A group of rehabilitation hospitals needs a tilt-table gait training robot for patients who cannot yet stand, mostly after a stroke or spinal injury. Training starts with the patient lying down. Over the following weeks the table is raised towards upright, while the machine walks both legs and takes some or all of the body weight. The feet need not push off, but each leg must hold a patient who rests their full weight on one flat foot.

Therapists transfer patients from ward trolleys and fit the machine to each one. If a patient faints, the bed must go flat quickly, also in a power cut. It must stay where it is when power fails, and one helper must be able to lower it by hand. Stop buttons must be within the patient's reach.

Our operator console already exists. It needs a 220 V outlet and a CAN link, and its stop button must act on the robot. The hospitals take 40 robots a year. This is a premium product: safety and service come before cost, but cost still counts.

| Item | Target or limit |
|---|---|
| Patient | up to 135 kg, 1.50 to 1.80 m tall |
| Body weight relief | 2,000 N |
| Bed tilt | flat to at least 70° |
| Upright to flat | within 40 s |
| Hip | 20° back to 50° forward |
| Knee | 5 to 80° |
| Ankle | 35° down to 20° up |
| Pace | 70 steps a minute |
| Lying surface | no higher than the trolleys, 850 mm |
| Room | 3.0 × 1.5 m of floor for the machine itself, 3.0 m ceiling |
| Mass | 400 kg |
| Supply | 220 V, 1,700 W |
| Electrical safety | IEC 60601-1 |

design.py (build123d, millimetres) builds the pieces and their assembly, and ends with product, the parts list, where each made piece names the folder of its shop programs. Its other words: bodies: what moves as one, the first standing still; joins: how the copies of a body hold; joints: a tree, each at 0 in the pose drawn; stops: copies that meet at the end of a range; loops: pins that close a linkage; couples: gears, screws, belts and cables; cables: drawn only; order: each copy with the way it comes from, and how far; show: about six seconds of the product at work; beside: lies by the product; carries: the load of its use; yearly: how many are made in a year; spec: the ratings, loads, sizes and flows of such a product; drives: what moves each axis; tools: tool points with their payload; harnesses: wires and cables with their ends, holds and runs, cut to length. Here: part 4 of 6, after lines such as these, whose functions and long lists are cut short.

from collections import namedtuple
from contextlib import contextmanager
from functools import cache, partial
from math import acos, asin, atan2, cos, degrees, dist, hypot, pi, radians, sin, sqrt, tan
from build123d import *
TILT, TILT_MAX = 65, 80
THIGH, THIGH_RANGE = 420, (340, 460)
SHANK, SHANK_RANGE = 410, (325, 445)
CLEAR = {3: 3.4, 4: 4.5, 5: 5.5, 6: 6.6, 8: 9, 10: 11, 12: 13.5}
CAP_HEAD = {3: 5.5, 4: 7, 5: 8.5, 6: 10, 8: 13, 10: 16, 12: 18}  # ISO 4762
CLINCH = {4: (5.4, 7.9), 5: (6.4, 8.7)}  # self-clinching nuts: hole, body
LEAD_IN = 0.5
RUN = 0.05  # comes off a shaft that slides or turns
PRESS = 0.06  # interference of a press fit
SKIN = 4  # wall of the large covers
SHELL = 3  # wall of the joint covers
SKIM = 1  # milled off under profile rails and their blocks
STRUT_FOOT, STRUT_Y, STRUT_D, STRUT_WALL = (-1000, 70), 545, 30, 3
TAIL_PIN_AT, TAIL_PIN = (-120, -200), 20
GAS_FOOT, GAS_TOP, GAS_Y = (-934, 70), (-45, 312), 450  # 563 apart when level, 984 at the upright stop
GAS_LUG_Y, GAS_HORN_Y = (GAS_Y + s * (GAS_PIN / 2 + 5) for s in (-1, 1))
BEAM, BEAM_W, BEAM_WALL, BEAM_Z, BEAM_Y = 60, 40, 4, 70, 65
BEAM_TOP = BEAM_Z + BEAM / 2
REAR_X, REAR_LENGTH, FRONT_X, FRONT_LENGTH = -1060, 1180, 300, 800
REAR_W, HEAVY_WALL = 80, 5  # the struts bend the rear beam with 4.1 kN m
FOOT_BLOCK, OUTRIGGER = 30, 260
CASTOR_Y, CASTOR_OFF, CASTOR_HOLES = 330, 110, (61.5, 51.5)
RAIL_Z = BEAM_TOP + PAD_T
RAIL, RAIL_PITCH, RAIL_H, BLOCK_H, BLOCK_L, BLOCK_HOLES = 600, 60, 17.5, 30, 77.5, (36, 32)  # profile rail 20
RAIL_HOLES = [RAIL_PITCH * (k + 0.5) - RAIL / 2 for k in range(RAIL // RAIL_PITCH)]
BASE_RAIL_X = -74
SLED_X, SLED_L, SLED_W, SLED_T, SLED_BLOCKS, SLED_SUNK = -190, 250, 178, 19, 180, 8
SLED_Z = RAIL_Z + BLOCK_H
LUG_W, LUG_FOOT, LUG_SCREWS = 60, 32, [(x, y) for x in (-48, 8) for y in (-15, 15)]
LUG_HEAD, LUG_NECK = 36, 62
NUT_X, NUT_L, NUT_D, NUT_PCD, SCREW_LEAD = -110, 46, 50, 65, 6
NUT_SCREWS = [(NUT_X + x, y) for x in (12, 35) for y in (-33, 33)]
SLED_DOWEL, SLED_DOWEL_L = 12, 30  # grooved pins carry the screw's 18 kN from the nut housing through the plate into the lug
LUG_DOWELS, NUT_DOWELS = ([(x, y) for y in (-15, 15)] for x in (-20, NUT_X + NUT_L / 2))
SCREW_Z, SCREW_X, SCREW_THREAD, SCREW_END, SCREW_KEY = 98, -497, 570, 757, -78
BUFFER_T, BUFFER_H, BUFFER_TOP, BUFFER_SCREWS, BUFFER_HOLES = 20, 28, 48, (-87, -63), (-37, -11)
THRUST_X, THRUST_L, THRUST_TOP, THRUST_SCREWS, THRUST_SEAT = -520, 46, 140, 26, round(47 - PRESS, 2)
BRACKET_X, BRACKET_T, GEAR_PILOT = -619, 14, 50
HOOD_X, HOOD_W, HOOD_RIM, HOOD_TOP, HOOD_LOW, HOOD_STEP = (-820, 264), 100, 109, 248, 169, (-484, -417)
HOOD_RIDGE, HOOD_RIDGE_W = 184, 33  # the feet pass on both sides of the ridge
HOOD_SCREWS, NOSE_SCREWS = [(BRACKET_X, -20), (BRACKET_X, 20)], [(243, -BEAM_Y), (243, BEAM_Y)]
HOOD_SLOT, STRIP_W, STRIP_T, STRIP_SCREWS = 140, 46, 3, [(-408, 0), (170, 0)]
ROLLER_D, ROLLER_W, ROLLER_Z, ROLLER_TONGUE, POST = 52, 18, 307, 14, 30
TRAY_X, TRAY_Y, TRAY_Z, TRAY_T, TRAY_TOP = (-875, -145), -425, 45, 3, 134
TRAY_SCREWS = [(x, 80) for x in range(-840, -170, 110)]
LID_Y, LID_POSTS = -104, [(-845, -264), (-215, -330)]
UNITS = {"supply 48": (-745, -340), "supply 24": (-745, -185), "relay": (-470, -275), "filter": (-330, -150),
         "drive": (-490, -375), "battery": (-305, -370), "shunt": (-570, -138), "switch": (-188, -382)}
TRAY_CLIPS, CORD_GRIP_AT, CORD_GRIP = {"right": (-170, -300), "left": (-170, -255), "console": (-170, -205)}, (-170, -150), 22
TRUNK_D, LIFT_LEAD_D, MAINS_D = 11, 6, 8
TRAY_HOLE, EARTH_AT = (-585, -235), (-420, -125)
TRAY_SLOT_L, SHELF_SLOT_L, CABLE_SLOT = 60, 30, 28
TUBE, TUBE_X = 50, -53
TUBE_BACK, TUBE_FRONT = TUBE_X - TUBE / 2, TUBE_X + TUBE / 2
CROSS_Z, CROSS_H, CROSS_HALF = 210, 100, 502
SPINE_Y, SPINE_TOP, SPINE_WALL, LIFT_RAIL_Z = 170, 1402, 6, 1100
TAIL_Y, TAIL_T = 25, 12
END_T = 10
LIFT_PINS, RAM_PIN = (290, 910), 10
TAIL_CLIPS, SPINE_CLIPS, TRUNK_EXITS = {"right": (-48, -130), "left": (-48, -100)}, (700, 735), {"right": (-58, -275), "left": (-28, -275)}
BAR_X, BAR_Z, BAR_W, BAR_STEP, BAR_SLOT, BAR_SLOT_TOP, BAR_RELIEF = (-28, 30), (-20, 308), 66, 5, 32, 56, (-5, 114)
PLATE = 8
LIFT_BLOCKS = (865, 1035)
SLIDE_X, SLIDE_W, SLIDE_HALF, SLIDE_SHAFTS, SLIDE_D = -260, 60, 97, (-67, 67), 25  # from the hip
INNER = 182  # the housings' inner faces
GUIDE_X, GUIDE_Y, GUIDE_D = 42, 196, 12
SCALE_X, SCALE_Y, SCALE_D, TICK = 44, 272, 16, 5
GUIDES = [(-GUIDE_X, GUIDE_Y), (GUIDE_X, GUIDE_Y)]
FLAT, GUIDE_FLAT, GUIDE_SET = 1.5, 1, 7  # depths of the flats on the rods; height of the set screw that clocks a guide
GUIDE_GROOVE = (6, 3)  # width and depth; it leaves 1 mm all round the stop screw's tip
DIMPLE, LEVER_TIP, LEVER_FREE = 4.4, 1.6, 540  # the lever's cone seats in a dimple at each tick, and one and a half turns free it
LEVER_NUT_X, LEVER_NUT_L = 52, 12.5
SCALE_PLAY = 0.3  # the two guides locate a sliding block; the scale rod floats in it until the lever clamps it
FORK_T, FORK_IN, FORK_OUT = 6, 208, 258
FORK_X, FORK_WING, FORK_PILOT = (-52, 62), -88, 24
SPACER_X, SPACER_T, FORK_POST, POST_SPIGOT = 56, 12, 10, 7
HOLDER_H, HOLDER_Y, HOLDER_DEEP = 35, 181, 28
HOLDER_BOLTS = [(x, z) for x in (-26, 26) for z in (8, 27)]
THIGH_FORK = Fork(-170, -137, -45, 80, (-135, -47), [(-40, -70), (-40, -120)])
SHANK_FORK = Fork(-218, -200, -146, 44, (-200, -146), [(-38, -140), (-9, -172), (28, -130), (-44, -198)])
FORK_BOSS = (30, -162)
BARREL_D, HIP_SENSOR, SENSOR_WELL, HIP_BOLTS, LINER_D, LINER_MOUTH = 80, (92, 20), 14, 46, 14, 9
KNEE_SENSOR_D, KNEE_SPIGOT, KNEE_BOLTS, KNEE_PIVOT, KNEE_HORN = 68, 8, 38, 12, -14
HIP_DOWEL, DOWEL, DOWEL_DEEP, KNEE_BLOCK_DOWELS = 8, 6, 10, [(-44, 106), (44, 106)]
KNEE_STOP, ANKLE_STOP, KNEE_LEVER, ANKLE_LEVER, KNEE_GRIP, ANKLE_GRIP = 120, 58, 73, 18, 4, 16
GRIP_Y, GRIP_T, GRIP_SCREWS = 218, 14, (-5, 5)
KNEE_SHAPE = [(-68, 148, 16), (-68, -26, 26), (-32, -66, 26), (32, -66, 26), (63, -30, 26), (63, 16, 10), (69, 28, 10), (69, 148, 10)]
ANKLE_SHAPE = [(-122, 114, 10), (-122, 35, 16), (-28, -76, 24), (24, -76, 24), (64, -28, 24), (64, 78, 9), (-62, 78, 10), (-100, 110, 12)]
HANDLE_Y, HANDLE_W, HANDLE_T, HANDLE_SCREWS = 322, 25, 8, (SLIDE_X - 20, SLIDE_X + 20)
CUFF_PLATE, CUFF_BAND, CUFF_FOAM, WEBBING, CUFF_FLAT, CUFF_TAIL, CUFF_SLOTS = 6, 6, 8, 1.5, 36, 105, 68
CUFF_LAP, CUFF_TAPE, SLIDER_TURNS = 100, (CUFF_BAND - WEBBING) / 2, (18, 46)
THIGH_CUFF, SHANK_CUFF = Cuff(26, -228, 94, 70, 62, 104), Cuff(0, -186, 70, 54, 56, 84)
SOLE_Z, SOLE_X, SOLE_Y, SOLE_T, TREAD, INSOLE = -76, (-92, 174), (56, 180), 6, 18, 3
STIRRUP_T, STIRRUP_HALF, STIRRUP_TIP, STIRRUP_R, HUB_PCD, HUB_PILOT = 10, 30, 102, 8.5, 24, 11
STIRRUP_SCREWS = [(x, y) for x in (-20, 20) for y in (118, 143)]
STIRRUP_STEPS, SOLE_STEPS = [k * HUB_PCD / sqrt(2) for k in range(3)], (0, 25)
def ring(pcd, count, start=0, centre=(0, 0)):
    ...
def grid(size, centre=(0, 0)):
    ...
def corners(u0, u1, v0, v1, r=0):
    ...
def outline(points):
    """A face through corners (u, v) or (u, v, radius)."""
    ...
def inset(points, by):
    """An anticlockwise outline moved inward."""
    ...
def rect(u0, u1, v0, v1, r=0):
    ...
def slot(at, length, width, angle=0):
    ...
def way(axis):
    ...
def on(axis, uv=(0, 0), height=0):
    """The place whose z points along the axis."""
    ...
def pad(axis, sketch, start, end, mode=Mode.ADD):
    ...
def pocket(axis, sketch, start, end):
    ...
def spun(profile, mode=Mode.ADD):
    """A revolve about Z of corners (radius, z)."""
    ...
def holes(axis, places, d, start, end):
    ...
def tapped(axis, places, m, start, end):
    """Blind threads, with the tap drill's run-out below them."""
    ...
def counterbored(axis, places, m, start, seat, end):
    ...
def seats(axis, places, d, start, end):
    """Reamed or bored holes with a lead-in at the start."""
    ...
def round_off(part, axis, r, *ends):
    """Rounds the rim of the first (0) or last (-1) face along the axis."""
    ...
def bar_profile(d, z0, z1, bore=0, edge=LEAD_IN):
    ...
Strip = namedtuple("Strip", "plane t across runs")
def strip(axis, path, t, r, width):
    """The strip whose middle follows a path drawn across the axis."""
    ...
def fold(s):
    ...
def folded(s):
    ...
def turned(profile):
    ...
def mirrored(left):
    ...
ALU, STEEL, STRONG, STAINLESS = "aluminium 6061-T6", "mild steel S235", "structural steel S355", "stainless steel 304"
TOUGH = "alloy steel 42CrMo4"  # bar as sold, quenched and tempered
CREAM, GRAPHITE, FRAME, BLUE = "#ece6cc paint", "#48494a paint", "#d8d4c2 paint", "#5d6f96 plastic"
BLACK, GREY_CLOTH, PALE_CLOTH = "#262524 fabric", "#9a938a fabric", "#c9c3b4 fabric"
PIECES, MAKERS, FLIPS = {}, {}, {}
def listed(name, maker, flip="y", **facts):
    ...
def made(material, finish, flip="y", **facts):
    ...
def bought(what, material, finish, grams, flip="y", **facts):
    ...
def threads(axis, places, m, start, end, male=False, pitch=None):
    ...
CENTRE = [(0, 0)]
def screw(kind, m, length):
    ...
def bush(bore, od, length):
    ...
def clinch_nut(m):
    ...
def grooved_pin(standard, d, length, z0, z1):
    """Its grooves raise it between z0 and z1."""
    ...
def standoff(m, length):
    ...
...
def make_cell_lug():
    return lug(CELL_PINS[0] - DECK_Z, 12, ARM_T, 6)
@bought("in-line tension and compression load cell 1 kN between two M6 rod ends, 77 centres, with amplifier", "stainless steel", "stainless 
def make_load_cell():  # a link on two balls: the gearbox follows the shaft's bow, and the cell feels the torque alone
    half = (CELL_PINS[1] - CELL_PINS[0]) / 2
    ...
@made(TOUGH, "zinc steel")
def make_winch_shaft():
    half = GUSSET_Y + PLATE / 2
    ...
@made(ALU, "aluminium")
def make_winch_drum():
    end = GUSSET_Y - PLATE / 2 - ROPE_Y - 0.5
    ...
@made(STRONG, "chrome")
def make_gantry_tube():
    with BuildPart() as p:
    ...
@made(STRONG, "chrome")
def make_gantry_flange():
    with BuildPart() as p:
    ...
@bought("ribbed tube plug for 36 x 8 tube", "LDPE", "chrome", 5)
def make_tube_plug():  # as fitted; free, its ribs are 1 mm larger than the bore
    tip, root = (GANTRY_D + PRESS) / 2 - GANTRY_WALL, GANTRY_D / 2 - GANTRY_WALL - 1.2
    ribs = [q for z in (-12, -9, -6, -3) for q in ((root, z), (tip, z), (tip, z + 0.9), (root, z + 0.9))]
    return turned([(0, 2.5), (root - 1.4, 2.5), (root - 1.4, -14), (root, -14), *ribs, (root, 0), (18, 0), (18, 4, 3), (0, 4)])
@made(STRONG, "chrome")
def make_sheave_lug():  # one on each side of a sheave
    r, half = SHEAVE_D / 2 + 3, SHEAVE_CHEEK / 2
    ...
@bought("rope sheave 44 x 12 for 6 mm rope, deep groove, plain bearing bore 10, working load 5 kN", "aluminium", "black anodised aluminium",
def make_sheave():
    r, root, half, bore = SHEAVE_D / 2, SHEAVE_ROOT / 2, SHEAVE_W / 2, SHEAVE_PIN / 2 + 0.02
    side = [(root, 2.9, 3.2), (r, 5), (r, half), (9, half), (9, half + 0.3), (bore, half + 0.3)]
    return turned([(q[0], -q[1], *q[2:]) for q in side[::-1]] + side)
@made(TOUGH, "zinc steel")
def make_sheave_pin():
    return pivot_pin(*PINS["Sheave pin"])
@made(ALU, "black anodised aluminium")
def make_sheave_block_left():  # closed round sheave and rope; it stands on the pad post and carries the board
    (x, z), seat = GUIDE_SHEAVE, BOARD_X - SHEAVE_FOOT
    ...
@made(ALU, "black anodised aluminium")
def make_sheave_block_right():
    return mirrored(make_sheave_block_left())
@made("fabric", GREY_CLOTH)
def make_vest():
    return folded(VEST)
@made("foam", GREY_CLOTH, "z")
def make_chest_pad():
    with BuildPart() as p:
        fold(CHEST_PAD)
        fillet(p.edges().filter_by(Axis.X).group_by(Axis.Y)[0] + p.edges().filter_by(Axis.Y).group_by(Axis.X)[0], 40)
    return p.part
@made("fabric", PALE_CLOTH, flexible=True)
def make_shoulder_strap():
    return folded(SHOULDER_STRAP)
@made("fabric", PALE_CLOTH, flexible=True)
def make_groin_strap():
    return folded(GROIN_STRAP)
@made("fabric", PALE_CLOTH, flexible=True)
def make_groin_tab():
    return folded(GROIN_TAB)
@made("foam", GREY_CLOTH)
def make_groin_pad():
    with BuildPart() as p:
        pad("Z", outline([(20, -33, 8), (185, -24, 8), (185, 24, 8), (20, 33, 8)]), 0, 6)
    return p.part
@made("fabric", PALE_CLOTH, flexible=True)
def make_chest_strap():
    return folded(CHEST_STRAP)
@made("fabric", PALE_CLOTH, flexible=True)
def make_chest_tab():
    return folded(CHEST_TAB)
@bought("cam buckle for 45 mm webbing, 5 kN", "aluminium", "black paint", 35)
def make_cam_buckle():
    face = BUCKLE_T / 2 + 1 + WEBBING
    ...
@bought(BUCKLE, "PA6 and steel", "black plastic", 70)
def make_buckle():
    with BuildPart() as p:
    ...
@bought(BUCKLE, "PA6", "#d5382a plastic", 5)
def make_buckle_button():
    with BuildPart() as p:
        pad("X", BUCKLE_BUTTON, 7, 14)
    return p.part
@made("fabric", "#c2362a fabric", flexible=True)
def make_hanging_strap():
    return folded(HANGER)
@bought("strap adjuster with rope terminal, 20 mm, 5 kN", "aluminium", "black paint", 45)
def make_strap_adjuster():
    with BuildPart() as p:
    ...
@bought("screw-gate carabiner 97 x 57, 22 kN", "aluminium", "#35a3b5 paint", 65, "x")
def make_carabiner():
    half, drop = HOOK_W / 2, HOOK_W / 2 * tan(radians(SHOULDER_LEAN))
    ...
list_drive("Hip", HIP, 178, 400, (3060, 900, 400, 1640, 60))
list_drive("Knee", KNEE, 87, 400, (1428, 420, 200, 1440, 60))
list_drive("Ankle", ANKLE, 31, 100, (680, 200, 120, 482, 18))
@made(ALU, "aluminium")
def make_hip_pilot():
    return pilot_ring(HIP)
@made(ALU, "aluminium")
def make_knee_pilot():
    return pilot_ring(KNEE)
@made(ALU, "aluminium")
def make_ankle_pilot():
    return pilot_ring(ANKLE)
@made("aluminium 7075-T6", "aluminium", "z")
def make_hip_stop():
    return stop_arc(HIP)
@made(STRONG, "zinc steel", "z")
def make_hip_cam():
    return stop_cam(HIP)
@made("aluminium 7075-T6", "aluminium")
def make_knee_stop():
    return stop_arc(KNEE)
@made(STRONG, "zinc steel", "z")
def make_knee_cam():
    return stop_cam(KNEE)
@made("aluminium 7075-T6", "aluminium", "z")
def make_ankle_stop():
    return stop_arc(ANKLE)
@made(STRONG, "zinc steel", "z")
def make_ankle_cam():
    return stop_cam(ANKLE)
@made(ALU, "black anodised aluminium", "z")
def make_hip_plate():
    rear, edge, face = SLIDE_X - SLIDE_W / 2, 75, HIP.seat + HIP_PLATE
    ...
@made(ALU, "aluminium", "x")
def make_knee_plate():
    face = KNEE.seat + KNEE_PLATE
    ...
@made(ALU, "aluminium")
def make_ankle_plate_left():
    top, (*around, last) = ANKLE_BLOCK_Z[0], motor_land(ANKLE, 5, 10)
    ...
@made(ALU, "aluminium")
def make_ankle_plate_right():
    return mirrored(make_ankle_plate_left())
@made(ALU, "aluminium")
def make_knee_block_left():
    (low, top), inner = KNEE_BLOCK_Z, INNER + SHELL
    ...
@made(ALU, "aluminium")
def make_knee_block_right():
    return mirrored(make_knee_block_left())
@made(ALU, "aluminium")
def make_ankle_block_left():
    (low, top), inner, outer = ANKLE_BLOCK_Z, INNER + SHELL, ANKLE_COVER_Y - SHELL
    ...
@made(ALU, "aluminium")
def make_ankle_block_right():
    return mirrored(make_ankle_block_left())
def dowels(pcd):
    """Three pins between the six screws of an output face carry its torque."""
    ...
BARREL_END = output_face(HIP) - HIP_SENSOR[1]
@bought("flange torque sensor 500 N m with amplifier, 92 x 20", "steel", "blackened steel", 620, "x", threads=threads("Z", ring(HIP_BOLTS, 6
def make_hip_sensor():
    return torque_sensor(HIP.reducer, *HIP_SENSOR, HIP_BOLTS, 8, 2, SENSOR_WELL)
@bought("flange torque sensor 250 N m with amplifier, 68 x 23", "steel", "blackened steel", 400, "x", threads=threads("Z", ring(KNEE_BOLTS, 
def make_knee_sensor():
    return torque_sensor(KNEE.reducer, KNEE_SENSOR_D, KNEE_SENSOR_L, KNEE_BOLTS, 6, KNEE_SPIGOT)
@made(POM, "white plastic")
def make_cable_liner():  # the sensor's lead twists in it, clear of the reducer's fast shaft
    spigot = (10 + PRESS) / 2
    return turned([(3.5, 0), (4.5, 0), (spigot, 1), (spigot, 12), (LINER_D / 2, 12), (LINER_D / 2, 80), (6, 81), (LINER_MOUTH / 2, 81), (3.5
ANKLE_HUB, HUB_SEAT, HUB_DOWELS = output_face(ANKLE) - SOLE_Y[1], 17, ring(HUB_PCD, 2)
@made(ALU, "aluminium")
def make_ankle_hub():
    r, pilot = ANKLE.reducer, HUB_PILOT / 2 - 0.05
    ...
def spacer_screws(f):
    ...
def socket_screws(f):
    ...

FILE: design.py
def fork_plate(f, inner):
    low, (rear, front), half = f.holder if inner else f.socket - 6, FORK_X, FORK_T / 2
    with BuildPart() as p:
        if f is THIGH_FORK:
            r = BARREL_D / 2 - 1
            wing = [(rear, low, 5)] if inner else [(rear, -92, 6), (FORK_WING, -114, 6), (FORK_WING, low, 5)]
            pad("Y", outline([*wing, (front, low, 5), (front, -42, 5), (r, -36, 4), (r, r, r), (-r, r, r), (-r, -36, 4), (rear, -52, 8)]), -half, half)
            holes("Y", ring(HIP_BOLTS, 6), CLEAR[8], -half, half)
            if not inner:
                holes("Y", dowels(HIP_BOLTS), HIP_DOWEL, -half, half)
            holes("Y", CENTRE, FORK_PILOT, -half, half)
        else:
            pad("Y", outline([(rear, low, 5), (front, low, 5), (front, -140, 6), (28, -108, 6), (28, 28, 28), (-28, 28, 28), (-28, -108, 6), (rear, -132, 6)]), -half, half)
            pocket("Y", rect(-12, 12, -128, -40, 6), -half, half)
            holes("Y", [(-20, -92), (20, -92), (-46, -152), (-46, -184)], 4.5, -half, half)
            holes("Y", CENTRE, 10 if inner else FORK_PILOT, -half, half)
            if not inner:
                holes("Y", ring(KNEE_BOLTS, 6), CLEAR[6], -half, half)
                holes("Y", dowels(KNEE_BOLTS), DOWEL, -half, half)
        holes("Y", f.posts + [FORK_BOSS] * (inner and f is SHANK_FORK), POST_SPIGOT, -half, half)
        holes("Y", spacer_screws(f), CLEAR[5], -half, half)
        holes("Y", [(x, f.holder + z) for x, z in HOLDER_BOLTS] if inner else socket_screws(f), 5, -half, half)
    return p.part


@made(ALU, "aluminium")
def make_thigh_outer_plate():
    return fork_plate(THIGH_FORK, False)


@made(ALU, "aluminium")
def make_thigh_inner_plate():
    return fork_plate(THIGH_FORK, True)


@made(ALU, "aluminium")
def make_shank_outer_plate():
    return fork_plate(SHANK_FORK, False)


@made(ALU, "aluminium")
def make_shank_inner_plate():
    return fork_plate(SHANK_FORK, True)


FORK_GAP = FORK_OUT - FORK_IN - 2 * FORK_T


@made("free-cutting steel 11SMnPb30", "blackened steel")
def make_fork_post():  # its spigots locate the inner plate on the outer one
    r, spigot = FORK_POST / 2, (POST_SPIGOT - 0.02) / 2
    with BuildPart() as p:
        spun([(0, -3), (spigot - 0.3, -3), (spigot, -2.7), (spigot, 0), (r, 0), (r, FORK_GAP), (spigot, FORK_GAP), (spigot, FORK_GAP + 2.7), (spigot - 0.3, FORK_GAP + 3), (0, FORK_GAP + 3)])
        tapped("Z", CENTRE, 5, -3, 12)
        tapped("Z", CENTRE, 5, FORK_GAP + 3, FORK_GAP - 12)
    return p.part


@made(ALU, "aluminium")
def make_fork_boss():
    spigot = (POST_SPIGOT + PRESS) / 2
    return turned([(0, -5), (spigot - LEAD_IN, -5), (spigot, LEAD_IN - 5), (spigot, 0), (17, 0), (17, 5), (16, 6), (12, 6), (12, 4), (0, 4)])


def seam_lines(lines, face):
    """Grooves on a block's front, each (place, length, angle)."""
    pocket("X", [slot(at, length, 1.2, angle) for at, length, angle in lines], face - 0.4, face)


def fork_spacer(f):
    with BuildPart() as p:
        pad("Y", rect(SPACER_X - SPACER_T / 2, SPACER_X + SPACER_T / 2, *f.spacer, 1), -FORK_GAP / 2, FORK_GAP / 2)
        for side in (-1, 1):
            tapped("Y", spacer_screws(f), 5, side * FORK_GAP / 2, side * (FORK_GAP / 2 - 13))
        holes("X", grid((22, f.spacer[1] - f.spacer[0] - 34), (0, sum(f.spacer) / 2)), 7, SPACER_X + 2, SPACER_X + SPACER_T / 2)
        if f is THIGH_FORK:
            seam_lines([((0, f.spacer[0] + z), FORK_GAP - 4, 0) for z in (8, 44)], SPACER_X + SPACER_T / 2)
    return p.part


@made(ALU, "#6b6a5c paint")
def make_thigh_spacer():
    return fork_spacer(THIGH_FORK)


@made(ALU, "aluminium")
def make_shank_spacer():
    return fork_spacer(SHANK_FORK)


SOCKET_T = 2 * (SCALE_Y - FORK_OUT)


def rod_socket(f, heel):
    half = SOCKET_T / 2
    with BuildPart() as p:
        pad("Y", outline([(heel, f.socket, 2), (FORK_X[1] + 1, f.socket, 2), (FORK_X[1] + 1, f.top, 2), (SCALE_X - 21, f.top, 2)]), -half, half)
        seats("Z", [(SCALE_X, 0)], SCALE_D, f.socket, f.socket + f.deep)
        holes("Z", [(SCALE_X, 0)], CLEAR[6], f.socket + f.deep, f.top)
        holes("Y", socket_screws(f) + spacer_screws(f), CLEAR[5], -half, half)
        seam_lines([((y, (f.socket + f.top) / 2), f.top - f.socket - 6, 90) for y in (-7, 0, 7)], FORK_X[1] + 1)
        if f is SHANK_FORK:
            for side in (-1, 1):
                holes("Y", [(SCALE_X - 1, (f.socket + f.top) / 2)], 28, side * half, side * (half - 2.5))
    return p.part


@made(ALU, "aluminium")
def make_thigh_socket():
    return rod_socket(THIGH_FORK, 8)


@made(ALU, "aluminium")
def make_shank_socket():
    return rod_socket(SHANK_FORK, SCALE_X - 21)


CUFF_SCREWS = [(-8, HOLDER_H / 2), (8, HOLDER_H / 2)]
CUFF_DOWELS, CUFF_DOWEL_DEEP = [(-33, HOLDER_H / 2), (33, HOLDER_H / 2)], 8  # they take the thigh cuff's moment, which reverses at each step


@made(ALU, "aluminium", "x")
def make_rod_holder():
    with BuildPart() as p:
        pad("Z", rect(-51, 51, HOLDER_Y, FORK_IN, 3), 0, HOLDER_H)
        seats("Z", GUIDES, GUIDE_D, 0, HOLDER_DEEP)
        holes("Z", GUIDES, CLEAR[6], HOLDER_DEEP, HOLDER_H)
        counterbored("Y", HOLDER_BOLTS, 5, HOLDER_Y, HOLDER_Y + 8, FORK_IN)
        tapped("Y", CUFF_SCREWS, 6, HOLDER_Y, HOLDER_Y + 13)
        seats("Y", CUFF_DOWELS, DOWEL, HOLDER_Y, HOLDER_Y + CUFF_DOWEL_DEEP + 1)
        holes("Y", [(x, GUIDE_SET) for x, _ in GUIDES], 5, HOLDER_Y, GUIDE_Y)
    return p.part


def rod_length(f, scale):
    link, lever, past = (THIGH, KNEE_LEVER, THIGH_RANGE[1] - THIGH) if f is THIGH_FORK else (SHANK, ANKLE_LEVER, SHANK_RANGE[1] - SHANK)
    return (f.socket + f.deep + 12 if scale else f.holder + HOLDER_DEEP) + link - lever + past


def guide_rod(f, span, stop):
    """Its groove ends the length setting against the stop screw; a set screw on its flat turns the groove to that screw."""
    top, (width, deep) = f.holder + HOLDER_DEEP, GUIDE_GROOVE
    with BuildPart() as p:
        spun(bar_profile(GUIDE_D - RUN, -rod_length(f, False), 0, edge=1))
        tapped("Z", CENTRE, 6, 0, -12)
        pocket("Y", slot((0, stop - sum(span) / 2 - top), span[1] - span[0] + 4 - width, width, 90), deep - GUIDE_D / 2, -GUIDE_D)
        pocket("Y", rect(-GUIDE_D, GUIDE_D, GUIDE_SET - HOLDER_DEEP - 3.5, GUIDE_SET - HOLDER_DEEP + 3.5), GUIDE_FLAT - GUIDE_D / 2, -GUIDE_D)
    return p.part


def dimples(f, span, lever):
    return [lever - at - f.socket - f.deep for at in range(span[0], span[1] + 1, TICK)]


def scale_rod(f, span, cover, lever):
    """The cover's top edge reads the link's length on the ticks."""
    top, face, length = f.socket + f.deep, SCALE_D / 2 - FLAT, rod_length(f, True)
    with BuildPart() as p:
        spun(bar_profile(SCALE_D - SCALE_PLAY, -length, 0, edge=1)[:3] + [((SCALE_D - SCALE_PLAY) / 2, -f.deep - 2), ((SCALE_D - RUN) / 2, -f.deep - 2)] + bar_profile(SCALE_D - RUN, -length, 0, edge=1)[3:])
        tapped("Z", CENTRE, 6, 0, -12)
        pocket("X", rect(-SCALE_D, SCALE_D, -length, -f.deep - 2), face, SCALE_D)
        ticks = [(cover - at - top, at % (2 * TICK)) for at in range(span[0], span[1] + 1, TICK)]
        pocket("X", [slot((0, z), 3 if short else 6, 1.2) for z, short in ticks], face - 0.3, face)
        with Locations([on("-X", (0, z), face) for z in dimples(f, span, lever)]):
            Cone(DIMPLE / 2, 0, DIMPLE / 2, align=(Align.CENTER, Align.CENTER, Align.MIN), mode=Mode.SUBTRACT)
    return p.part


@made(TOUGH, "chrome", "x")
def make_thigh_guide():
    return guide_rod(THIGH_FORK, THIGH_RANGE, KNEE_STOP)


@made(TOUGH, "chrome", "x")
def make_shank_guide():
    return guide_rod(SHANK_FORK, SHANK_RANGE, ANKLE_STOP)


@made(TOUGH, "chrome")
def make_thigh_scale():
    return scale_rod(THIGH_FORK, THIGH_RANGE, KNEE_SHAPE[0][1], KNEE_LEVER)


@made(TOUGH, "chrome")
def make_shank_scale():
    return scale_rod(SHANK_FORK, SHANK_RANGE, ANKLE_SHAPE[5][1], ANKLE_LEVER)


def barrel_ring(length, edge=LEAD_IN, pilots=(True, True)):
    r, pilot = BARREL_D / 2, FORK_PILOT / 2 - 0.05
    below = [(0, -2), (pilot - 0.5, -2), (pilot, -1.5), (pilot, 0)] if pilots[0] else [(0, 0)]
    above = [(pilot, length), (pilot, length + 1.5), (pilot - 0.5, length + 2), (0, length + 2)] if pilots[1] else [(0, length)]
    spun(below + [(r - LEAD_IN, 0), (r, LEAD_IN), (r, length - edge), (r - edge, length)] + above)
    holes("Z", ring(HIP_BOLTS, 6), CLEAR[8], 0, length)


@made(ALU, GRAPHITE, "x")
def make_hip_sleeve():
    with BuildPart() as p:
        barrel_ring(BARREL_END - FORK_OUT, pilots=(False, True))
        holes("Z", CENTRE, FORK_PILOT, 0, 3)
        holes("Z", dowels(HIP_BOLTS), HIP_DOWEL, 0, BARREL_END - FORK_OUT)
    return p.part


@made(ALU, GRAPHITE, "x")
def make_hip_ring():
    with BuildPart() as p:
        barrel_ring(FORK_GAP)
        holes("Z", dowels(HIP_BOLTS), HIP_DOWEL, 0, DOWEL_DEEP + 1)
    return p.part


HIP_CAP, CAP_SEAT = FORK_IN - INNER - 6, 12


@made(ALU, GRAPHITE)
def make_hip_cap():
    with BuildPart() as p:
        barrel_ring(HIP_CAP, 4, (True, False))
        holes("Z", ring(HIP_BOLTS, 6), CAP_HEAD[8] + 1.5, CAP_SEAT, HIP_CAP)
    return p.part


HANDLE = strip("Y", [(SLIDE_X - 30, SLIDE_HALF + 4), (-215, SLIDE_HALF + 4), (-160, 120), (-8, 120), (34, 88)], HANDLE_T, 16, (-HANDLE_W / 2, HANDLE_W / 2))


@made(STAINLESS, "stainless steel")
def make_hip_handle():
    with BuildPart() as p:
        fold(HANDLE)
        holes("Z", [(x, 0) for x in HANDLE_SCREWS], CLEAR[6], SLIDE_HALF, SLIDE_HALF + HANDLE_T)
    return p.part


LEVER = "adjustable clamping lever M8 x 20 with hardened cone point, lever 52 mm, with red release button"


@bought(LEVER, "zinc and steel", "#3b3a38 paint", 50, threads=threads("Z", CENTRE, 8, 3.2, 21, True))
def make_clamping_lever():
    with BuildPart() as p:
        for x, z, w, h in [(0, 38, 10, 9), (16, 42, 8, 7), (36, 47, 9, 6), (52, 50, 10, 6)]:
            with BuildSketch(Plane((x, 0, z), x_dir=(0, 1, 0), z_dir=(1, 0, 0))):
                Ellipse(w / 2, h / 2)
        loft()
        spun([(0, 0), (LEVER_TIP / 2, 0), (4, 4 - LEVER_TIP / 2), (4, 21), (6, 21), (6, 24), (8.5, 24), (7, 46, 1.5), (0, 46)])
    return p.part


@bought(LEVER, "PA6", "#d5382a plastic", 2)
def make_lever_button():
    return turned([(0, 46), (5.5, 46), (5.5, 52, 3), (0, 52)])


@bought("solid threaded insert M8 in M12 x 12.5, steel, with locking patch", "steel", "blackened steel", 5,
        threads=threads("Z", CENTRE, 12, 0, LEVER_NUT_L, True) + threads("Z", CENTRE, 8, 0, LEVER_NUT_L))
def make_lever_nut():
    return turned(bar_profile(12, 0, LEVER_NUT_L, 8))


@made(ALU, "#d9d5c3 paint")
def make_finger_grip():
    waves = [q for z in (-18, -36, -54) for q in ((25, z, 8), (19, z - 9, 5))]
    with BuildPart() as p:
        pad("Y", outline([(0, 11), (0, -11), (20, -11, 4), *waves[1:], (25, -72, 8), (20, -82, 2), (36, -82, 3), (36, 11, 6)]), -GRIP_T / 2, GRIP_T / 2)
        counterbored("X", [(0, z) for z in GRIP_SCREWS], 4, 36, 8, 0)
    return p.part


# ---------------------------------------------------------------- cuffs and feet

CUFF_SEAT = HOLDER_Y - CUFF_PLATE


def plate_screws(f):
    return [(x, f.holder + z) for x, z in CUFF_SCREWS]


def band_screws(c):
    """The shank band's lower two go on through the cuff plate into the rod holder."""
    return grid((20, c.band - 28), (c.x, c.z)) if c is THIGH_CUFF else [(x, c.z + s * (z - c.z)) for s in (1, -1) for x, z in plate_screws(SHANK_FORK)]


def cuff_plate(f, c):
    low, top = min(f.holder, c.z - c.foam / 2), max(f.holder + HOLDER_H, c.z + c.band / 2)
    plan = corners(-26, c.x + CUFF_SLOTS / 2 + 10 if f is THIGH_FORK else 26, low, top, 6)
    if f is THIGH_FORK:
        plan[3:] = [(-44, top, 6), (-44, f.holder, 6), (-26, f.holder - 18, 6)]
    with BuildPart() as p:
        pad("Y", outline(plan), -CUFF_PLATE / 2, CUFF_PLATE / 2)
        holes("Y", band_screws(c), 6, -CUFF_PLATE / 2, CUFF_PLATE / 2)
        holes("Y", plate_screws(f), CLEAR[6], -CUFF_PLATE / 2, CUFF_PLATE / 2)
        if f is THIGH_FORK:
            holes("Y", [(x, f.holder + z) for x, z in CUFF_DOWELS], DOWEL, -CUFF_PLATE / 2, CUFF_PLATE / 2)
            pocket("Y", [slot((c.x + s * CUFF_SLOTS / 2, c.z), 40, 6, 90) for s in (-1, 1)], -CUFF_PLATE / 2, CUFF_PLATE / 2)
    return p.part


@made(ALU, "aluminium")
def make_thigh_cuff_plate():
    return cuff_plate(THIGH_FORK, THIGH_CUFF)


@made(ALU, "aluminium")
def make_shank_cuff_plate():
    return cuff_plate(SHANK_FORK, SHANK_CUFF)

def cuff_strips(c):
    """Band, foam, strap, hook tape and loop tape. The band backs only a quarter of the leg, with its flat on y = 0, on the strap's middle.
    The strap goes right round and closes on itself, so the foam carries no pull; its tail lets out 180 mm."""
    half, side = CUFF_FLAT / 2, 2 * c.front - c.back
    flat, far = CUFF_FLAT + c.back - side, -CUFF_BAND - 2 * c.front
    inner = lambda x, out, t, width, runs: Strip(Plane((half - x, far - out, 0), (1, 0, 0), (0, 1, 0)), t, (-width / 2, width / 2), [x, *runs])
    band = Strip(Plane((half, 0, 0), (-1, 0, 0), (0, -1, 0)), CUFF_BAND, (-c.band / 2, c.band / 2), [CUFF_FLAT, (88, c.back), 1])
    foam = Strip(Plane((half - 1, -CUFF_BAND, 0), (-1, 0, 0), (0, -1, 0)), CUFF_FOAM, (-c.foam / 2, c.foam / 2),
                 [CUFF_FLAT - 1, (90, c.back - CUFF_FOAM), (90, side - CUFF_FOAM), flat, (165, c.front - CUFF_FOAM), 10])
    strap = inner(CUFF_FLAT + CUFF_TAIL, CUFF_BAND + WEBBING, WEBBING, 56,
                  [(180, c.front + CUFF_BAND), CUFF_FLAT, (90, c.back + CUFF_BAND), (90, side), flat + CUFF_BAND, (CUFF_LAP, c.front), 2])
    hook = inner(flat, WEBBING + CUFF_TAPE, CUFF_TAPE, 50, [(CUFF_LAP, c.front + WEBBING)])
    loop = inner(CUFF_FLAT + CUFF_TAIL, CUFF_BAND, CUFF_TAPE, 50, [(CUFF_LAP, c.front + WEBBING + CUFF_TAPE)])
    return band, foam, strap, hook, loop


for link, cuff in (("Thigh", THIGH_CUFF), ("Shank", SHANK_CUFF)):
    for face, tape in zip(("hook", "loop"), cuff_strips(cuff)[3:]):
        listed(f"{link} {face} tape", partial(folded, tape), "z", bought=f"sew-on {face} tape 50 wide, 10 N/cm2 in shear, cut for the {link.lower()}", material="fabric", finish=BLACK, grams=5, flexible=True)


def cuff_layer(c, layer, hole):
    with BuildPart() as p:
        fold(cuff_strips(c)[layer])
        holes("Y", [(x - c.x, z - c.z) for x, z in band_screws(c)], hole, WEBBING, -CUFF_BAND - CUFF_FOAM)
    return p.part


@made(ALU, "black paint", "z")
def make_thigh_band():
    return cuff_layer(THIGH_CUFF, 0, CLEAR[6])


@made("foam", "#34322f fabric", "z")
def make_thigh_foam():
    return cuff_layer(THIGH_CUFF, 1, 11.5)


@made("fabric", BLACK, "z", flexible=True)
def make_thigh_strap():
    return cuff_layer(THIGH_CUFF, 2, CLEAR[6])


@made(ALU, "black paint", "z")
def make_shank_band():
    return cuff_layer(SHANK_CUFF, 0, CLEAR[6])


@made("foam", "#34322f fabric", "z")
def make_shank_foam():
    return cuff_layer(SHANK_CUFF, 1, 11.5)


@made("fabric", BLACK, "z")
def make_shank_strap():
    return cuff_layer(SHANK_CUFF, 2, CLEAR[6])


@bought("strap slider for 58 mm webbing", "stainless steel", "stainless steel", 15, "z")
def make_strap_slider():
    with BuildPart() as p:
        pad("X", rect(-15, 15, -35, 35, 9), 0, 2)
        pocket("X", [rect(-13, -2, -29, 29, 3), rect(2, 13, -29, 29, 3)], 0, 2)
        pad("Y", rect(-WEBBING - 1.5, 0, -31, 31), -2, 2)
        pocket("Y", rect(-WEBBING - 0.1, 0, -29, 29), -2, 2)
    return p.part


@made("aluminium 7075-T6", "black anodised aluminium", "x")
def make_stirrup():  # its arm reaches under the middle of the foot plate and bears a standing patient
    face, under, top = SOLE_Y[1] - STIRRUP_T, SOLE_Z - SOLE_T, STIRRUP_STEPS[-1] + 20
    with BuildPart() as p:
        pad("X", outline([(STIRRUP_TIP, under - STIRRUP_T, 4), (SOLE_Y[1], under - STIRRUP_T, 8), (SOLE_Y[1], top), (face, top), (face, under, STIRRUP_R), (STIRRUP_TIP, under)]), -STIRRUP_HALF, STIRRUP_HALF)
        fillet(p.edges().filter_by(Axis.Y).group_by(Axis.Z)[-1], 18)
        holes("Y", [(0, z) for z in STIRRUP_STEPS], HUB_PILOT, face, SOLE_Y[1])
        holes("Y", [(x, z) for x, _ in HUB_DOWELS for z in STIRRUP_STEPS], DOWEL, face, SOLE_Y[1])
        holes("Y", ring(HUB_PCD, 4, 45)[2:] + [at for z in STIRRUP_STEPS for at in ring(HUB_PCD, 4, 45, (0, z))[:2]], CLEAR[6], face, SOLE_Y[1])
        holes("Z", STIRRUP_SCREWS, CLEAR[5], under - STIRRUP_T, under)
    return p.part


FOOT_Y = (sum(SOLE_Y) - STIRRUP_T - 3) / 2
TREAD_HALF = FOOT_Y - SOLE_Y[0] - SHELL - 0.5
SOLE_PLAN, SOLE_H = corners(SOLE_X[0] + 5, SOLE_X[1] - 2, -TREAD_HALF, TREAD_HALF, 36), TREAD - INSOLE
SOLE_SCREWS = grid((216, 60), (42, 0))
PLATE_NUTS = [(x - step, y) for x, y in STIRRUP_SCREWS for step in SOLE_STEPS]

# The binding opens like a sandal: wrap and ladder straps are screwed to the sole's outer edge, the quarter with the ratchet buckles to its inner edge.
INSTEP_AT, INSTEP_LEAN, INSTEP_H, INSTEP_R, INSTEP_W = (28, -22), 18, 142, 46, 116
INSTEP_SEAT = Pos(INSTEP_AT[0], 0, INSTEP_AT[1]) * Rot(0, INSTEP_LEAN, 0)
STRAP_XS, BUCKLE_Z, BUCKLE_BASE, EDGE_Z = (-44, 32), 76, 5.5, 10
STRAP_ANCHORS = [(x, (EDGE_Z - INSTEP_AT[1] + x * sin(radians(INSTEP_LEAN))) / cos(radians(INSTEP_LEAN))) for x in STRAP_XS]


def on_instep(x, z):
    at = (INSTEP_SEAT * Pos(x, 0, z)).position
    return at.X, at.Z


EDGE_SCREWS, HEEL_SCREW = [on_instep(*at) for at in STRAP_ANCHORS], (SOLE_X[0] + 48, EDGE_Z)


@made(ALU, "aluminium", "z")
def make_foot_plate():
    with BuildPart() as p:
        pad("Z", rect(*SOLE_X, *SOLE_Y, 40), -SOLE_T / 2, SOLE_T / 2)
        pocket("Z", rect(-STIRRUP_HALF - SOLE_STEPS[-1] - 4, STIRRUP_HALF + 4, SOLE_Y[1] - STIRRUP_T - STIRRUP_R, SOLE_Y[1] + 10, 3), -SOLE_T / 2, SOLE_T / 2)
        holes("Z", PLATE_NUTS, CLINCH[5][0], -SOLE_T / 2, SOLE_T / 2)
        holes("Z", [(x, FOOT_Y + y) for x, y in SOLE_SCREWS], CLEAR[5], -SOLE_T / 2, SOLE_T / 2)
    return p.part


@made("ABS", "#33312f plastic")
def make_sole():
    with BuildPart() as p:
        pad("Z", outline(inset(SOLE_PLAN, 1)), 0, SOLE_H)
        pad("Z", outline(SOLE_PLAN), 5, SOLE_H - 1.5)  # the rib round its edge
        pocket("Z", [rect(x, x + 44, 17 - TREAD_HALF, TREAD_HALF - 17, 20) for x in (36, 88)], 0, SOLE_H - 5)
        holes("Z", [(x, s * (y - FOOT_Y)) for x, y in PLATE_NUTS for s in (-1, 1)], 10.5, 0, 6)
        tapped("Z", SOLE_SCREWS, 5, 0, 12)
        for side in (-1, 1):
            tapped("Y", EDGE_SCREWS + [HEEL_SCREW], 5, side * TREAD_HALF, side * (TREAD_HALF - 11))
        tapped("X", [(0, EDGE_Z)], 5, SOLE_X[0] + 5, SOLE_X[0] + 16)
    return p.part


@made("foam", "#3a3937 rubber")
def make_foot_tread():
    with BuildPart() as p:
        pad("Z", outline(SOLE_PLAN), SOLE_H, TREAD)
    return p.part


def arch(outer, inner, layer, start, end, width):
    """From a height on the outer side, over the instep and down to a height on the inner side."""
    r, spring = INSTEP_R + layer * WEBBING, INSTEP_H - INSTEP_R
    return Strip(Plane((0, outer + WEBBING, start), (0, 0, 1), (0, -1, 0)), WEBBING, (-width / 2, width / 2), [spring - start, (90, r), outer + inner - 2 * r, (90, r), spring - end])


HEEL_CUP = Strip(Plane((SOLE_X[0] + 62, -TREAD_HALF - SHELL, 0), (-1, 0, 0), (0, 1, 0)), SHELL, (0, 62), [21, (90, 36), 2 * (TREAD_HALF - 36), (90, 36), 21])
INSTEP = arch(TREAD_HALF, TREAD_HALF - WEBBING, 0, 0, BUCKLE_Z + 6, INSTEP_W)


@made("ABS", "#33312f plastic")
def make_heel_cup():
    with BuildPart() as p:
        fold(HEEL_CUP)
        holes("Y", [HEEL_SCREW], CLEAR[5], -70, 70)
        holes("X", [(0, EDGE_Z)], CLEAR[5], SOLE_X[0], SOLE_X[0] + 5)
    return p.part


@made("fabric", GREY_CLOTH)
def make_instep_wrap_left():  # its free end tucks inside the quarter
    with BuildPart() as p:
        fold(INSTEP)
        split(bisect_by=Plane(INSTEP_SEAT.inverse()))
        holes("Y", STRAP_ANCHORS, CLEAR[5], 0, 70)
    return p.part


@made("fabric", GREY_CLOTH)
def make_instep_wrap_right():
    return mirrored(make_instep_wrap_left())


COLLAR_T, COLLAR_W = 5, 26
INSTEP_COLLAR = Strip(Plane((0, TREAD_HALF, BUCKLE_Z + 8), (0, 0, 1), (0, -1, 0)), COLLAR_T, (-COLLAR_W / 2, COLLAR_W / 2),
                      [(run[0], run[1] - COLLAR_T) if isinstance(run, tuple) else run for run in arch(TREAD_HALF, TREAD_HALF - WEBBING, 0, BUCKLE_Z + 8, BUCKLE_Z + 8, 0).runs])


@made("foam", "#34322f fabric", "x")
def make_instep_collar():
    return folded(INSTEP_COLLAR)


@made("ABS", "#9a938a plastic")
def make_binding_quarter():
    rear, front = (on_instep(s * INSTEP_W / 2, INSTEP_H - INSTEP_R) for s in (-1, 1))
    with BuildPart() as p:
        pad("Y", outline([*((x - z * tan(radians(INSTEP_LEAN)), 0) for x, z in (rear, front)), (*front, 6), (*rear, 6)]), -SHELL / 2, SHELL / 2)
        holes("Y", EDGE_SCREWS, CLEAR[5], -SHELL, SHELL)
        holes("Y", [on_instep(x, BUCKLE_Z) for x in STRAP_XS], CLEAR[4], -SHELL, SHELL)
    return p.part


def make_ladder_strap(anchor):
    inner, tail = TREAD_HALF + SHELL + BUCKLE_BASE, round(anchor) - 26
    with BuildPart() as p:
        fold(arch(TREAD_HALF + WEBBING, inner, 1, anchor - 7, tail, 18))
        holes("Y", [(0, anchor)], CLEAR[5], 0, 70)
        pocket("X", [outline([(-inner - WEBBING, z), (0.6 - inner - WEBBING, z), (-inner - WEBBING, z + 3)]) for z in range(tail + 6, INSTEP_H - INSTEP_R - 4, 4)], -7, 7)
    return p.part


LADDER_STRAPS = [listed(f"{name} strap", partial(make_ladder_strap, z), "x", bought=f"toothed ladder strap 18 x {length} for a ratchet buckle", material="PA6", finish="black plastic", grams=10, flexible=True)
                 for name, length, (_, z) in zip(("Instep", "Toe"), (350, 300), STRAP_ANCHORS)]


@bought("low ratchet buckle for 18 mm ladder strap", "aluminium", "brass", 14, "x", threads=threads("Z", CENTRE, 4, 0, BUCKLE_BASE))
def make_ratchet_buckle():
    top = BUCKLE_BASE + WEBBING
    with BuildPart() as p:
        pad("Z", rect(-12, 12, -19, 19, 3), 0, top + 3)
        round_off(p, "Z", 2, -1)
        pocket("Z", rect(-9.3, 9.3, -19, 19), BUCKLE_BASE, top)
        pocket("Z", [rect(-6, 6, -14, -4, 2), rect(-6, 6, 4, 14, 2)], top, top + 3)
        holes("Z", CENTRE, 4, 0, BUCKLE_BASE)
    return p.part


listed("Insert", partial(turned, corners(2, 2.5, -8, 0)), bought="INSERT M4x8")


# ---------------------------------------------------------------- places, bodies and order of assembly

# Screws in the drives, links and pivots are set with medium threadlocker
PLACES, BODIES, ORDER = {}, {"base": []}, [[]]
JOINS, JOINTS, LOOPS, COUPLES, DRIVES, STOPS, TOOLS, ROPES = [], [], [], [], [], [], [], []
SIDES = ("right", "left")
TAG = {}  # copies that joints and harnesses name


def rounded(v):
    return [round(c, 5) + 0 for c in v]

class Site:
    """A frame on a body. On the right side it takes the left side's sizes and mirrors them."""

    def __init__(self, body, frame=Location(), side=None):
        self.body, self.frame, self.side = body, frame, side
        self.sign = -1 if side == "right" else 1

    def at(self, place=Location(), body=None, side=None):
        return Site(body or self.body, self.frame * place, side or self.side)

    def spot(self, *xyz):
        x, y, z = (self.frame * Pos(*xyz)).position
        return rounded((x, self.sign * y, z))

    def way(self, axis):
        return rounded((Vector(self.spot(*way(axis) * 1000)) - Vector(self.spot(0, 0, 0))).normalized())

    def add(self, piece, place=Location()):
        piece = piece if piece in PIECES else f"{piece} {self.side}"
        whole = self.frame * place
        if self.sign < 0:
            plane = Plane(whole)
            origin, x, z = (Vector(v.X, -v.Y, v.Z) for v in (plane.origin, plane.x_dir, plane.z_dir))
            whole = Plane(origin, x, z).location * FLIPS[piece]
        PLACES.setdefault(piece, []).append(whole)
        name = f"{piece}-{len(PLACES[piece])}"
        BODIES.setdefault(self.body, []).append(name)
        return name

    def step(self, names, comes, far=150, **how):
        ORDER[-1].append({"put": names, **(self.way_in(comes, far) if comes and ORDER[-1] else {}), **how})
        return names

    def way_in(self, comes, far):
        """One direction, or a list of (direction, distance) from the place outward."""
        if isinstance(comes, list):
            return {"path": [rounded(c * length for c in self.way(axis)) for axis, length in comes]}
        return {"from": self.way(comes), "travel": far}

    def put(self, piece, place=Location(), comes="+Z", far=150, join=None, **how):
        name = self.step([self.add(piece, place)], comes, far, **how)[0]
        if join:
            JOINS.extend([name, other, join[0]] for other in join[1:])
        return name

    def screws(self, kind, m, length, axis, places, height, *before):
        return self.step([self.add(screw(kind, m, length), on(axis, at, height)) for at in places], [(axis, length + 15), *before] if before else axis, length + 2)

    def washered(self, kind, m, length, od, places, height):
        """Upright screws on 2 mm washers."""
        self.step([self.add(washer(m, od, 2), on("+Z", at, height)) for at in places], "+Z", 10)
        self.screws(kind, m, length, "+Z", places, height + 2)

    def pin(self, piece, at, y, head="+Y"):
        """A headed pin through a fork about y, with a washer and a screw at its far end."""
        d, grip = PINS[piece]
        s, tail = (1, "-Y") if head == "+Y" else (-1, "+Y")
        self.put(piece, on(head, at, y + s * grip / 2), head, grip + 5)
        self.pin_end(d, on(tail, at, y - s * grip / 2))

    def pin_end(self, d, place):
        self.at(place).washered("Button", 5, 10, d + 8, CENTRE, 0)

    def clip(self, d, place, length=8):
        """A cable clip on the place's z = 0, the cable along its y. Gives the harness's hold."""
        here = self.at(place)
        name = here.put(clip(d), far=20)
        here.screws("Button", 4, length, "+Z", [(d / 2 + CLIP_ARM, 0)], 2 * CLIP_T)
        return {"by": name, "at": here.spot(0, 0, d / 2 + CLIP_T), "along": here.way("+Y")}

    def grommet(self, bore, hole, wall, place, comes="+Z"):
        here = self.at(place)
        return {"by": here.put(grommet(bore, hole, wall), comes=comes, far=20), "at": here.spot(0, 0, wall / 2), "along": here.way("+Z")}

    def joint(self, name, kind, parent, axis, span=None, **more):
        """The joint that carries this site's body, at its origin. Hinges turn alike on both sides."""
        direction = [c * (self.sign if kind == "hinge" else 1) + 0 for c in self.way(axis)]
        JOINTS.append({"name": name, "type": kind, "on": parent.body, "moves": self.body, "at": self.spot(0, 0, 0), "axis": direction,
                       **({"range": list(span)} if span else {}), **more})

    @contextmanager
    def group(self, name, comes, far=300):
        name = f"{name} {self.side}" if self.side else name
        ORDER.append([])
        yield
        steps = ORDER.pop()
        first = not ORDER[-1]
        ORDER[-1] += [{"group": name, "steps": steps}, {"put": ["@" + name], **({} if first else self.way_in(comes, far))}]


def heading(a, b):
    """The place at a whose z points to b, both in the side view."""
    return Pos(a[0], 0, a[1]) * Rot(0, degrees(atan2(b[0] - a[0], b[1] - a[1])), 0)


def guideway(site, rider, place, blocks):
    here = site.at(place)
    names = [here.add("Rail")] + [here.at(body=rider).add("Rail block", Pos(x, 0, 0)) for x in blocks]
    here.step(names[:1], "+Z")
    here.screws("Cap", 5, 16, "+Z", [(x, 0) for x in RAIL_HOLES], 9)
    for name, x in zip(names[1:], blocks):
        here.step([name], "+X", RAIL / 2 - x + BLOCK_L / 2 + 2)


base, sled = Site("base"), Site("carriage", Pos(SLED_X, 0, SLED_Z))
bed, trunk = Site("bed", BED), Site("upper body", BED)
UPRIGHT = Plane((0, 0, 0), (0, 0, 1), (1, 0, 0)).location  # x along the bed, z out of it


def fit_base():
    with base.group("base frame", "+Z"):  # MIG welded
        rear = base.put("Rear beam", Pos(BEAM_ENDS[0] - REAR_W / 2, 0, BEAM_Z))
        beams = [base.put("Base beam", Pos(0, y, BEAM_Z), join=("weld", rear)) for y in (-BEAM_Y, BEAM_Y)]
        front = base.put("Front beam", Pos(FRONT_X, 0, BEAM_Z), "+X", join=("weld", *beams))
        for side, beam in zip(SIDES, beams):
            half = base.at(side=side)
            half.put("Rail pad", Pos(0, BEAM_Y, BEAM_TOP), join=("weld", beam))
            for cross, x, length, turn in ((rear, REAR_X, REAR_LENGTH, 0), (front, FRONT_X, FRONT_LENGTH, 180)):
                arm = cross if turn else half.put("Outrigger", Pos(x, (length + FOOT_BLOCK) / 2, BEAM_Z), "+Y", join=("weld", cross))
                half.put("Foot block", Pos(x if turn else x - OUTRIGGER, (length + FOOT_BLOCK) / 2, BEAM_Z), "+Y", join=("weld", arm))
                half.put("Castor plate", Pos(x, CASTOR_Y, BEAM_TOP) * Rot(0, 0, turn) * Pos(CASTOR_OFF, 0, 0), join=("weld", cross))
            for y in (-1, 1):
                half.put("Strut lug", Pos(STRUT_FOOT[0], STRUT_Y + y * (BAR_SLOT + PLATE) / 2, STRUT_FOOT[1]), "+X", join=("weld", rear))
            half.put("Spring lug", Pos(GAS_FOOT[0], GAS_LUG_Y, GAS_FOOT[1]), "+X", join=("weld", rear))
    for side in SIDES:
        half = base.at(side=side)
        for x, length, turn in ((REAR_X, REAR_LENGTH, 0), (FRONT_X, FRONT_LENGTH, 180)):
            foot = half.at(Pos(x if turn else x - OUTRIGGER, (length + FOOT_BLOCK) / 2, 0))
            foot.put("Levelling foot", comes="-Z", far=80)
            foot.put("Foot nut", on("+Z", (0, 0), BEAM_TOP), far=20)
            castor = half.at(Pos(x, CASTOR_Y, BEAM_TOP) * Rot(0, 0, turn) * Pos(CASTOR_OFF, 0, 0))
            castor.step([castor.add("Castor fork"), castor.add("Castor wheel", on("+Y", (-30, -62.5)))], "-Z")
            castor.screws("Cap", 8, 12, "-Z", grid(CASTOR_HOLES), -3)
        guideway(half, "carriage", Pos(BASE_RAIL_X, BEAM_Y, RAIL_Z), [SLED_X - BASE_RAIL_X + s * SLED_BLOCKS / 2 for s in (-1, 1)])


def fit_tilt_drive():
    axis = base.at(Pos(0, 0, SCREW_Z))
    spindle = axis.at(Pos(SCREW_X, 0, 0), "tilt screw")
    nut_site = sled.at(Pos(NUT_X, 0, SCREW_Z - SLED_Z))
    with base.group("tilt spindle", "+Z"):
        block = axis.put("Thrust block", Pos(THRUST_X, 0, 0))
        bearings = {face: on(face, (0, 0), THRUST_X + s * (THRUST_L / 2 - 15)) for face, s in (("+X", 1), ("-X", -1))}
        for face, place in bearings.items():  # the bearings come apart, so each ring is pressed by itself and no force passes the rollers
            axis.put("Bearing cup", place, face, join=("press", block))
        journal = axis.at(body="tilt screw")
        with base.group("lead screw", "+X", 150):
            screw_, nut, _ = axis.step([spindle.add("Lead screw", on("+X")), nut_site.add("Lead nut", on("+X")), nut_site.add("Safety nut", on("+X"))], "+X")
            journal.put("Bearing cone", bearings["+X"], "-X", join=("press", screw_))  # up to the shoulder, by a sleeve on its inner ring
        journal.put("Bearing cone", bearings["-X"], "-X", join=("press", screw_))  # a push fit, which the shaft nut draws up against the cups
        spindle.put("Shaft nut", on("-X", (0, 0), -THRUST_L), "-X")
        spindle.put("Screw key", on("+X"), "+Y", 20)
        hubs = spindle.at(on("-X", (0, 0), COUPLING_X) * Rot(0, 0, -90))
        coupling = hubs.put("Coupling", join=("clamp", screw_))
        hubs.screws("Cap", 6, 20, "+Y", HUB_SCREWS, 8)
        housing = nut_site.put("Nut housing", comes="+X", far=600)
        nut_site.screws("Cap", 8, 25, "-X", NUT_HOLES, -12)
    base.washered("Cap", 10, 40, 18, grid((THRUST_SCREWS, 2 * BEAM_Y), (THRUST_X, 0)), THRUST_TOP)
    with base.group("tilt motor", "-X", 60):
        axis.put("Motor bracket", Pos(BRACKET_X, 0, 0))
        place = on("+X", (0, 0), BRACKET_X - BRACKET_T / 2)
        motor = axis.step([axis.add("Tilt motor", place), axis.at(body="tilt screw").add("Tilt motor shaft", place)], "-X")
        axis.screws("Cap", 5, 22, "+X", ring(70, 4, 45), BRACKET_X + BRACKET_T / 2)
    JOINS.append([coupling, motor[1], "clamp"])
    base.screws("Cap", 6, 30, "+Z", [(BRACKET_X, -BEAM_Y), (BRACKET_X, BEAM_Y)], RAIL_Z + 20)
    dowel = grooved_pin("ISO 8740", SLED_DOWEL, SLED_DOWEL_L, 1, SLED_DOWEL_L - 2)
    with sled.group("tilt carriage", "+Z"):
        plate = sled.put("Carriage plate")
        pins = [sled.put(dowel, on("+Z", at), "+Z", 40, ("press", plate)) for at in LUG_DOWELS]
        lug_ = sled.put("Tilt lug", Pos(0, 0, SLED_T), join=("press", *pins))
        sled.screws("Cap", 12, 30, "-Z", LUG_SCREWS, SLED_SUNK)
        for side in SIDES:
            sled.at(side=side).put(bush(TAIL_PIN, TAIL_PIN + 3, 15), on("-Y", (LUG_AT[0], LUG_AT[1] + SLED_T), LUG_HEAD / 2), "+Y", join=("press", lug_))
    sled.screws("Cap", 5, 16, "+Z", SLED_SCREWS, SLED_T - SLED_SUNK)
    sled.screws("Cap", 10, 25, "+Z", NUT_SCREWS, SLED_T - SLED_SUNK)
    for at in NUT_DOWELS:  # reamed together, once the nut runs true to the rails
        sled.put(dowel, on("-Z", at, SLED_T), "+Z", 40, ("press", plate, housing))
    buffers = [base.put("Carriage stop", Pos(BUFFER_X, y, RAIL_Z)) for y in (-BEAM_Y, BEAM_Y)]
    base.washered("Cap", 10, 40, 18, [(BUFFER_X + x, y) for x in BUFFER_SCREWS for y in (-BEAM_Y, BEAM_Y)], RAIL_Z + BUFFER_H)
    STOPS.append({"joint": "tilt", "at": TILT_MAX - TILT, "between": [plate, buffers[0]]})
    base.put("Roller post", Pos(THRUST_X, 0, THRUST_TOP))
    base.screws("Cap", 8, 25, "+Z", [(THRUST_X, -32), (THRUST_X, 32)], THRUST_TOP + 12)
    for at in NOSE_SCREWS:
        base.put("Cover post", on("+Z", at, RAIL_Z))
        base.put(washer(6, 12, 3, "nylon"), on("+Z", at, RAIL_Z + COVER_POST), far=10)
    sled.joint("carriage", "slide", base, "+X")
    spindle.joint("tilt screw", "hinge", base, "+X")
    COUPLES.append({"follows": "tilt screw", "drive": "carriage", "ratio": -360 / SCREW_LEAD, "between": [screw_, nut], "unit": True})
    # 48 N m at 38% gives 19 kN, on an arm of 203 mm when the bed is level and the load greatest; 30 s from level to upright at 4500 rpm
    DRIVES.append({"joint": "tilt", "by": motor, "rated": 3800, "peak": 5000, "speed": 2.7, "brake": True})


def fit_supply():
    with base.group("power tray", "-Y", 20):
        tray = base.put("Power tray")
        for at in TRAY_NUTS:
            base.put(clinch_nut(4), on("-Z", at, TRAY_Z - TRAY_T), "-Z", 10, ("press", tray))
        base.put(oval_grommet(TRAY_SLOT_L, TRAY_T), on("+Z", TRAY_HOLE, TRAY_Z - TRAY_T) * Rot(0, 0, 90), far=20)
        for unit, piece in zip(UNITS, ("Drive supply", "Logic supply", "Safety relay", "Mains filter", "Servo drive", "Battery", "Shunt regulator")):
            TAG[unit] = base.put(piece, on("+Z", UNITS[unit], TRAY_Z))
            base.screws("Button", 4, 8, "-Z", unit_screws(unit), TRAY_Z - TRAY_T)
        TAG["switch"] = base.step([base.add(piece, on("+Z", UNITS["switch"], TRAY_Z)) for piece in ("Main switch", "Switch knob")], "+Z")[0]
        base.screws("Button", 4, 8, "-Z", unit_screws("switch"), TRAY_Z - TRAY_T)
        for at in LID_POSTS:
            base.put(standoff(5, TRAY_TOP - SKIN - TRAY_Z), on("+Z", at, TRAY_Z))
        base.screws("Button", 5, 10, "-Z", LID_POSTS, TRAY_Z - TRAY_T)
        for cable, at in TRAY_CLIPS.items():
            TAG[cable + " clip"] = base.clip(TRAY_CABLES[cable], on("+Z", at, TRAY_Z) * Rot(0, 0, 90))
        TAG["cord grip"] = {"by": base.put("Cord grip", on("+Z", CORD_GRIP_AT, TRAY_Z)), "at": base.spot(*CORD_GRIP_AT, TRAY_Z + 6), "along": base.way("+X")}
        base.screws("Button", 4, 20, "+Z", ring(CORD_GRIP, 2, 90, CORD_GRIP_AT), TRAY_Z + 12)
        TAG["earth"] = base.screws("Button", 4, 8, "+Z", [EARTH_AT], TRAY_Z)[0]
    TAG["tray done"] = base.screws("Button", 4, 8, "-Y", TRAY_SCREWS, BEAM_SIDE - TRAY_T)[0]


def close_base():
    for piece, at, comes, far in zip(("Base cover", "Screw cover"), STRIP_SCREWS, ("+Z", "+X"), (215, 700)):
        with base.group(piece.lower(), comes, far):
            cover = base.put(piece)
            base.put("Strip boss", on("-Z", at, HOOD_RIDGE - SKIN), "-Z", join=("glue", cover))
    base.washered("Cap", 6, 12, 18, HOOD_SCREWS, HOOD_TOP)
    base.washered("Button", 6, 16, 18, HOOD_LIP_SCREWS + SLOT_END_SCREWS, HOOD_LOW)
    base.screws("Button", 6, 16, "+Z", NOSE_SCREWS, HOOD_LOW)
    base.put("Cover strip", Pos(0, 0, HOOD_RIDGE), "+X", 700)
    base.screws("Button", 5, 16, "+Z", STRIP_SCREWS, HOOD_RIDGE + STRIP_T)
    for side in SIDES:
        base.at(side=side).put("Roller", on("+Y", (THRUST_X, ROLLER_Z), ROLLER_TONGUE / 2), "+Y")
    base.pin("Roller pin", (THRUST_X, ROLLER_Z), 0)


def fit_bed():
    with bed.group("bed frame", "+Z", 200):  # MIG welded
        cross = bed.put("Cross tube", Pos(TUBE_X, 0, CROSS_Z))
        spines = []
        for side in SIDES:
            half = bed.at(side=side)
            spines.append(half.put("Spine tube", Pos(TUBE_X, SPINE_Y, 0), join=("weld", cross)))
            half.put("Tail plate", Pos(0, TAIL_Y, 0), "-Z", join=("weld", cross))
            half.put("End plate", Pos(0, CROSS_HALF + END_T / 2, 0), "+Y", join=("weld", cross))
            half.put("Spring horn", Pos(0, GAS_HORN_Y, 0), join=("weld", cross))
            half.put("Lift foot", Pos(TUBE_X, (EYE + 1 + PLATE) / 2, LIFT_PINS[0]) * Rot(0, -90, 0), join=("weld", cross))
        bed.put("Spine tie", Pos(TUBE_X - 10, 0, SPINE_TOP - 30), join=("weld", *spines))
    bed.pin("Tail pin", TAIL_PIN_AT, 0)
    bed.at(Pos(TAIL_PIN_AT[0], 0, TAIL_PIN_AT[1])).joint("tilt", "hinge", sled, "+Y", (-TILT, TILT_MAX - TILT))
    for side in SIDES:
        half = bed.at(side=side)
        guideway(half, "upper body", Pos(TUBE_FRONT - SKIM, SPINE_Y, LIFT_RAIL_Z) * UPRIGHT, [z - LIFT_RAIL_Z for z in LIFT_BLOCKS])
        TAG["spine clip", side] = half.clip(TRUNK_D, Pos(TUBE_FRONT, SPINE_Y - TRUNK_D / 2 - CLIP_ARM, SPINE_CLIPS[0]) * UPRIGHT * Rot(0, 0, -90))  # a rolling loop hangs from here
        x, z = TAIL_CLIPS[side]
        TAG["tail clip", side] = half.clip(TRUNK_D, Plane((x + TRUNK_D / 2 + CLIP_ARM, TAIL_Y - TAIL_T / 2, z), (-1, 0, 0), (0, -1, 0)).location)
    TAG["lift clip"] = bed.clip(LIFT_LEAD_D, Pos(TUBE_FRONT, SPINE_Y + LIFT_LEAD_D / 2 + CLIP_ARM, SPINE_CLIPS[1]) * UPRIGHT * Rot(0, 0, 90))
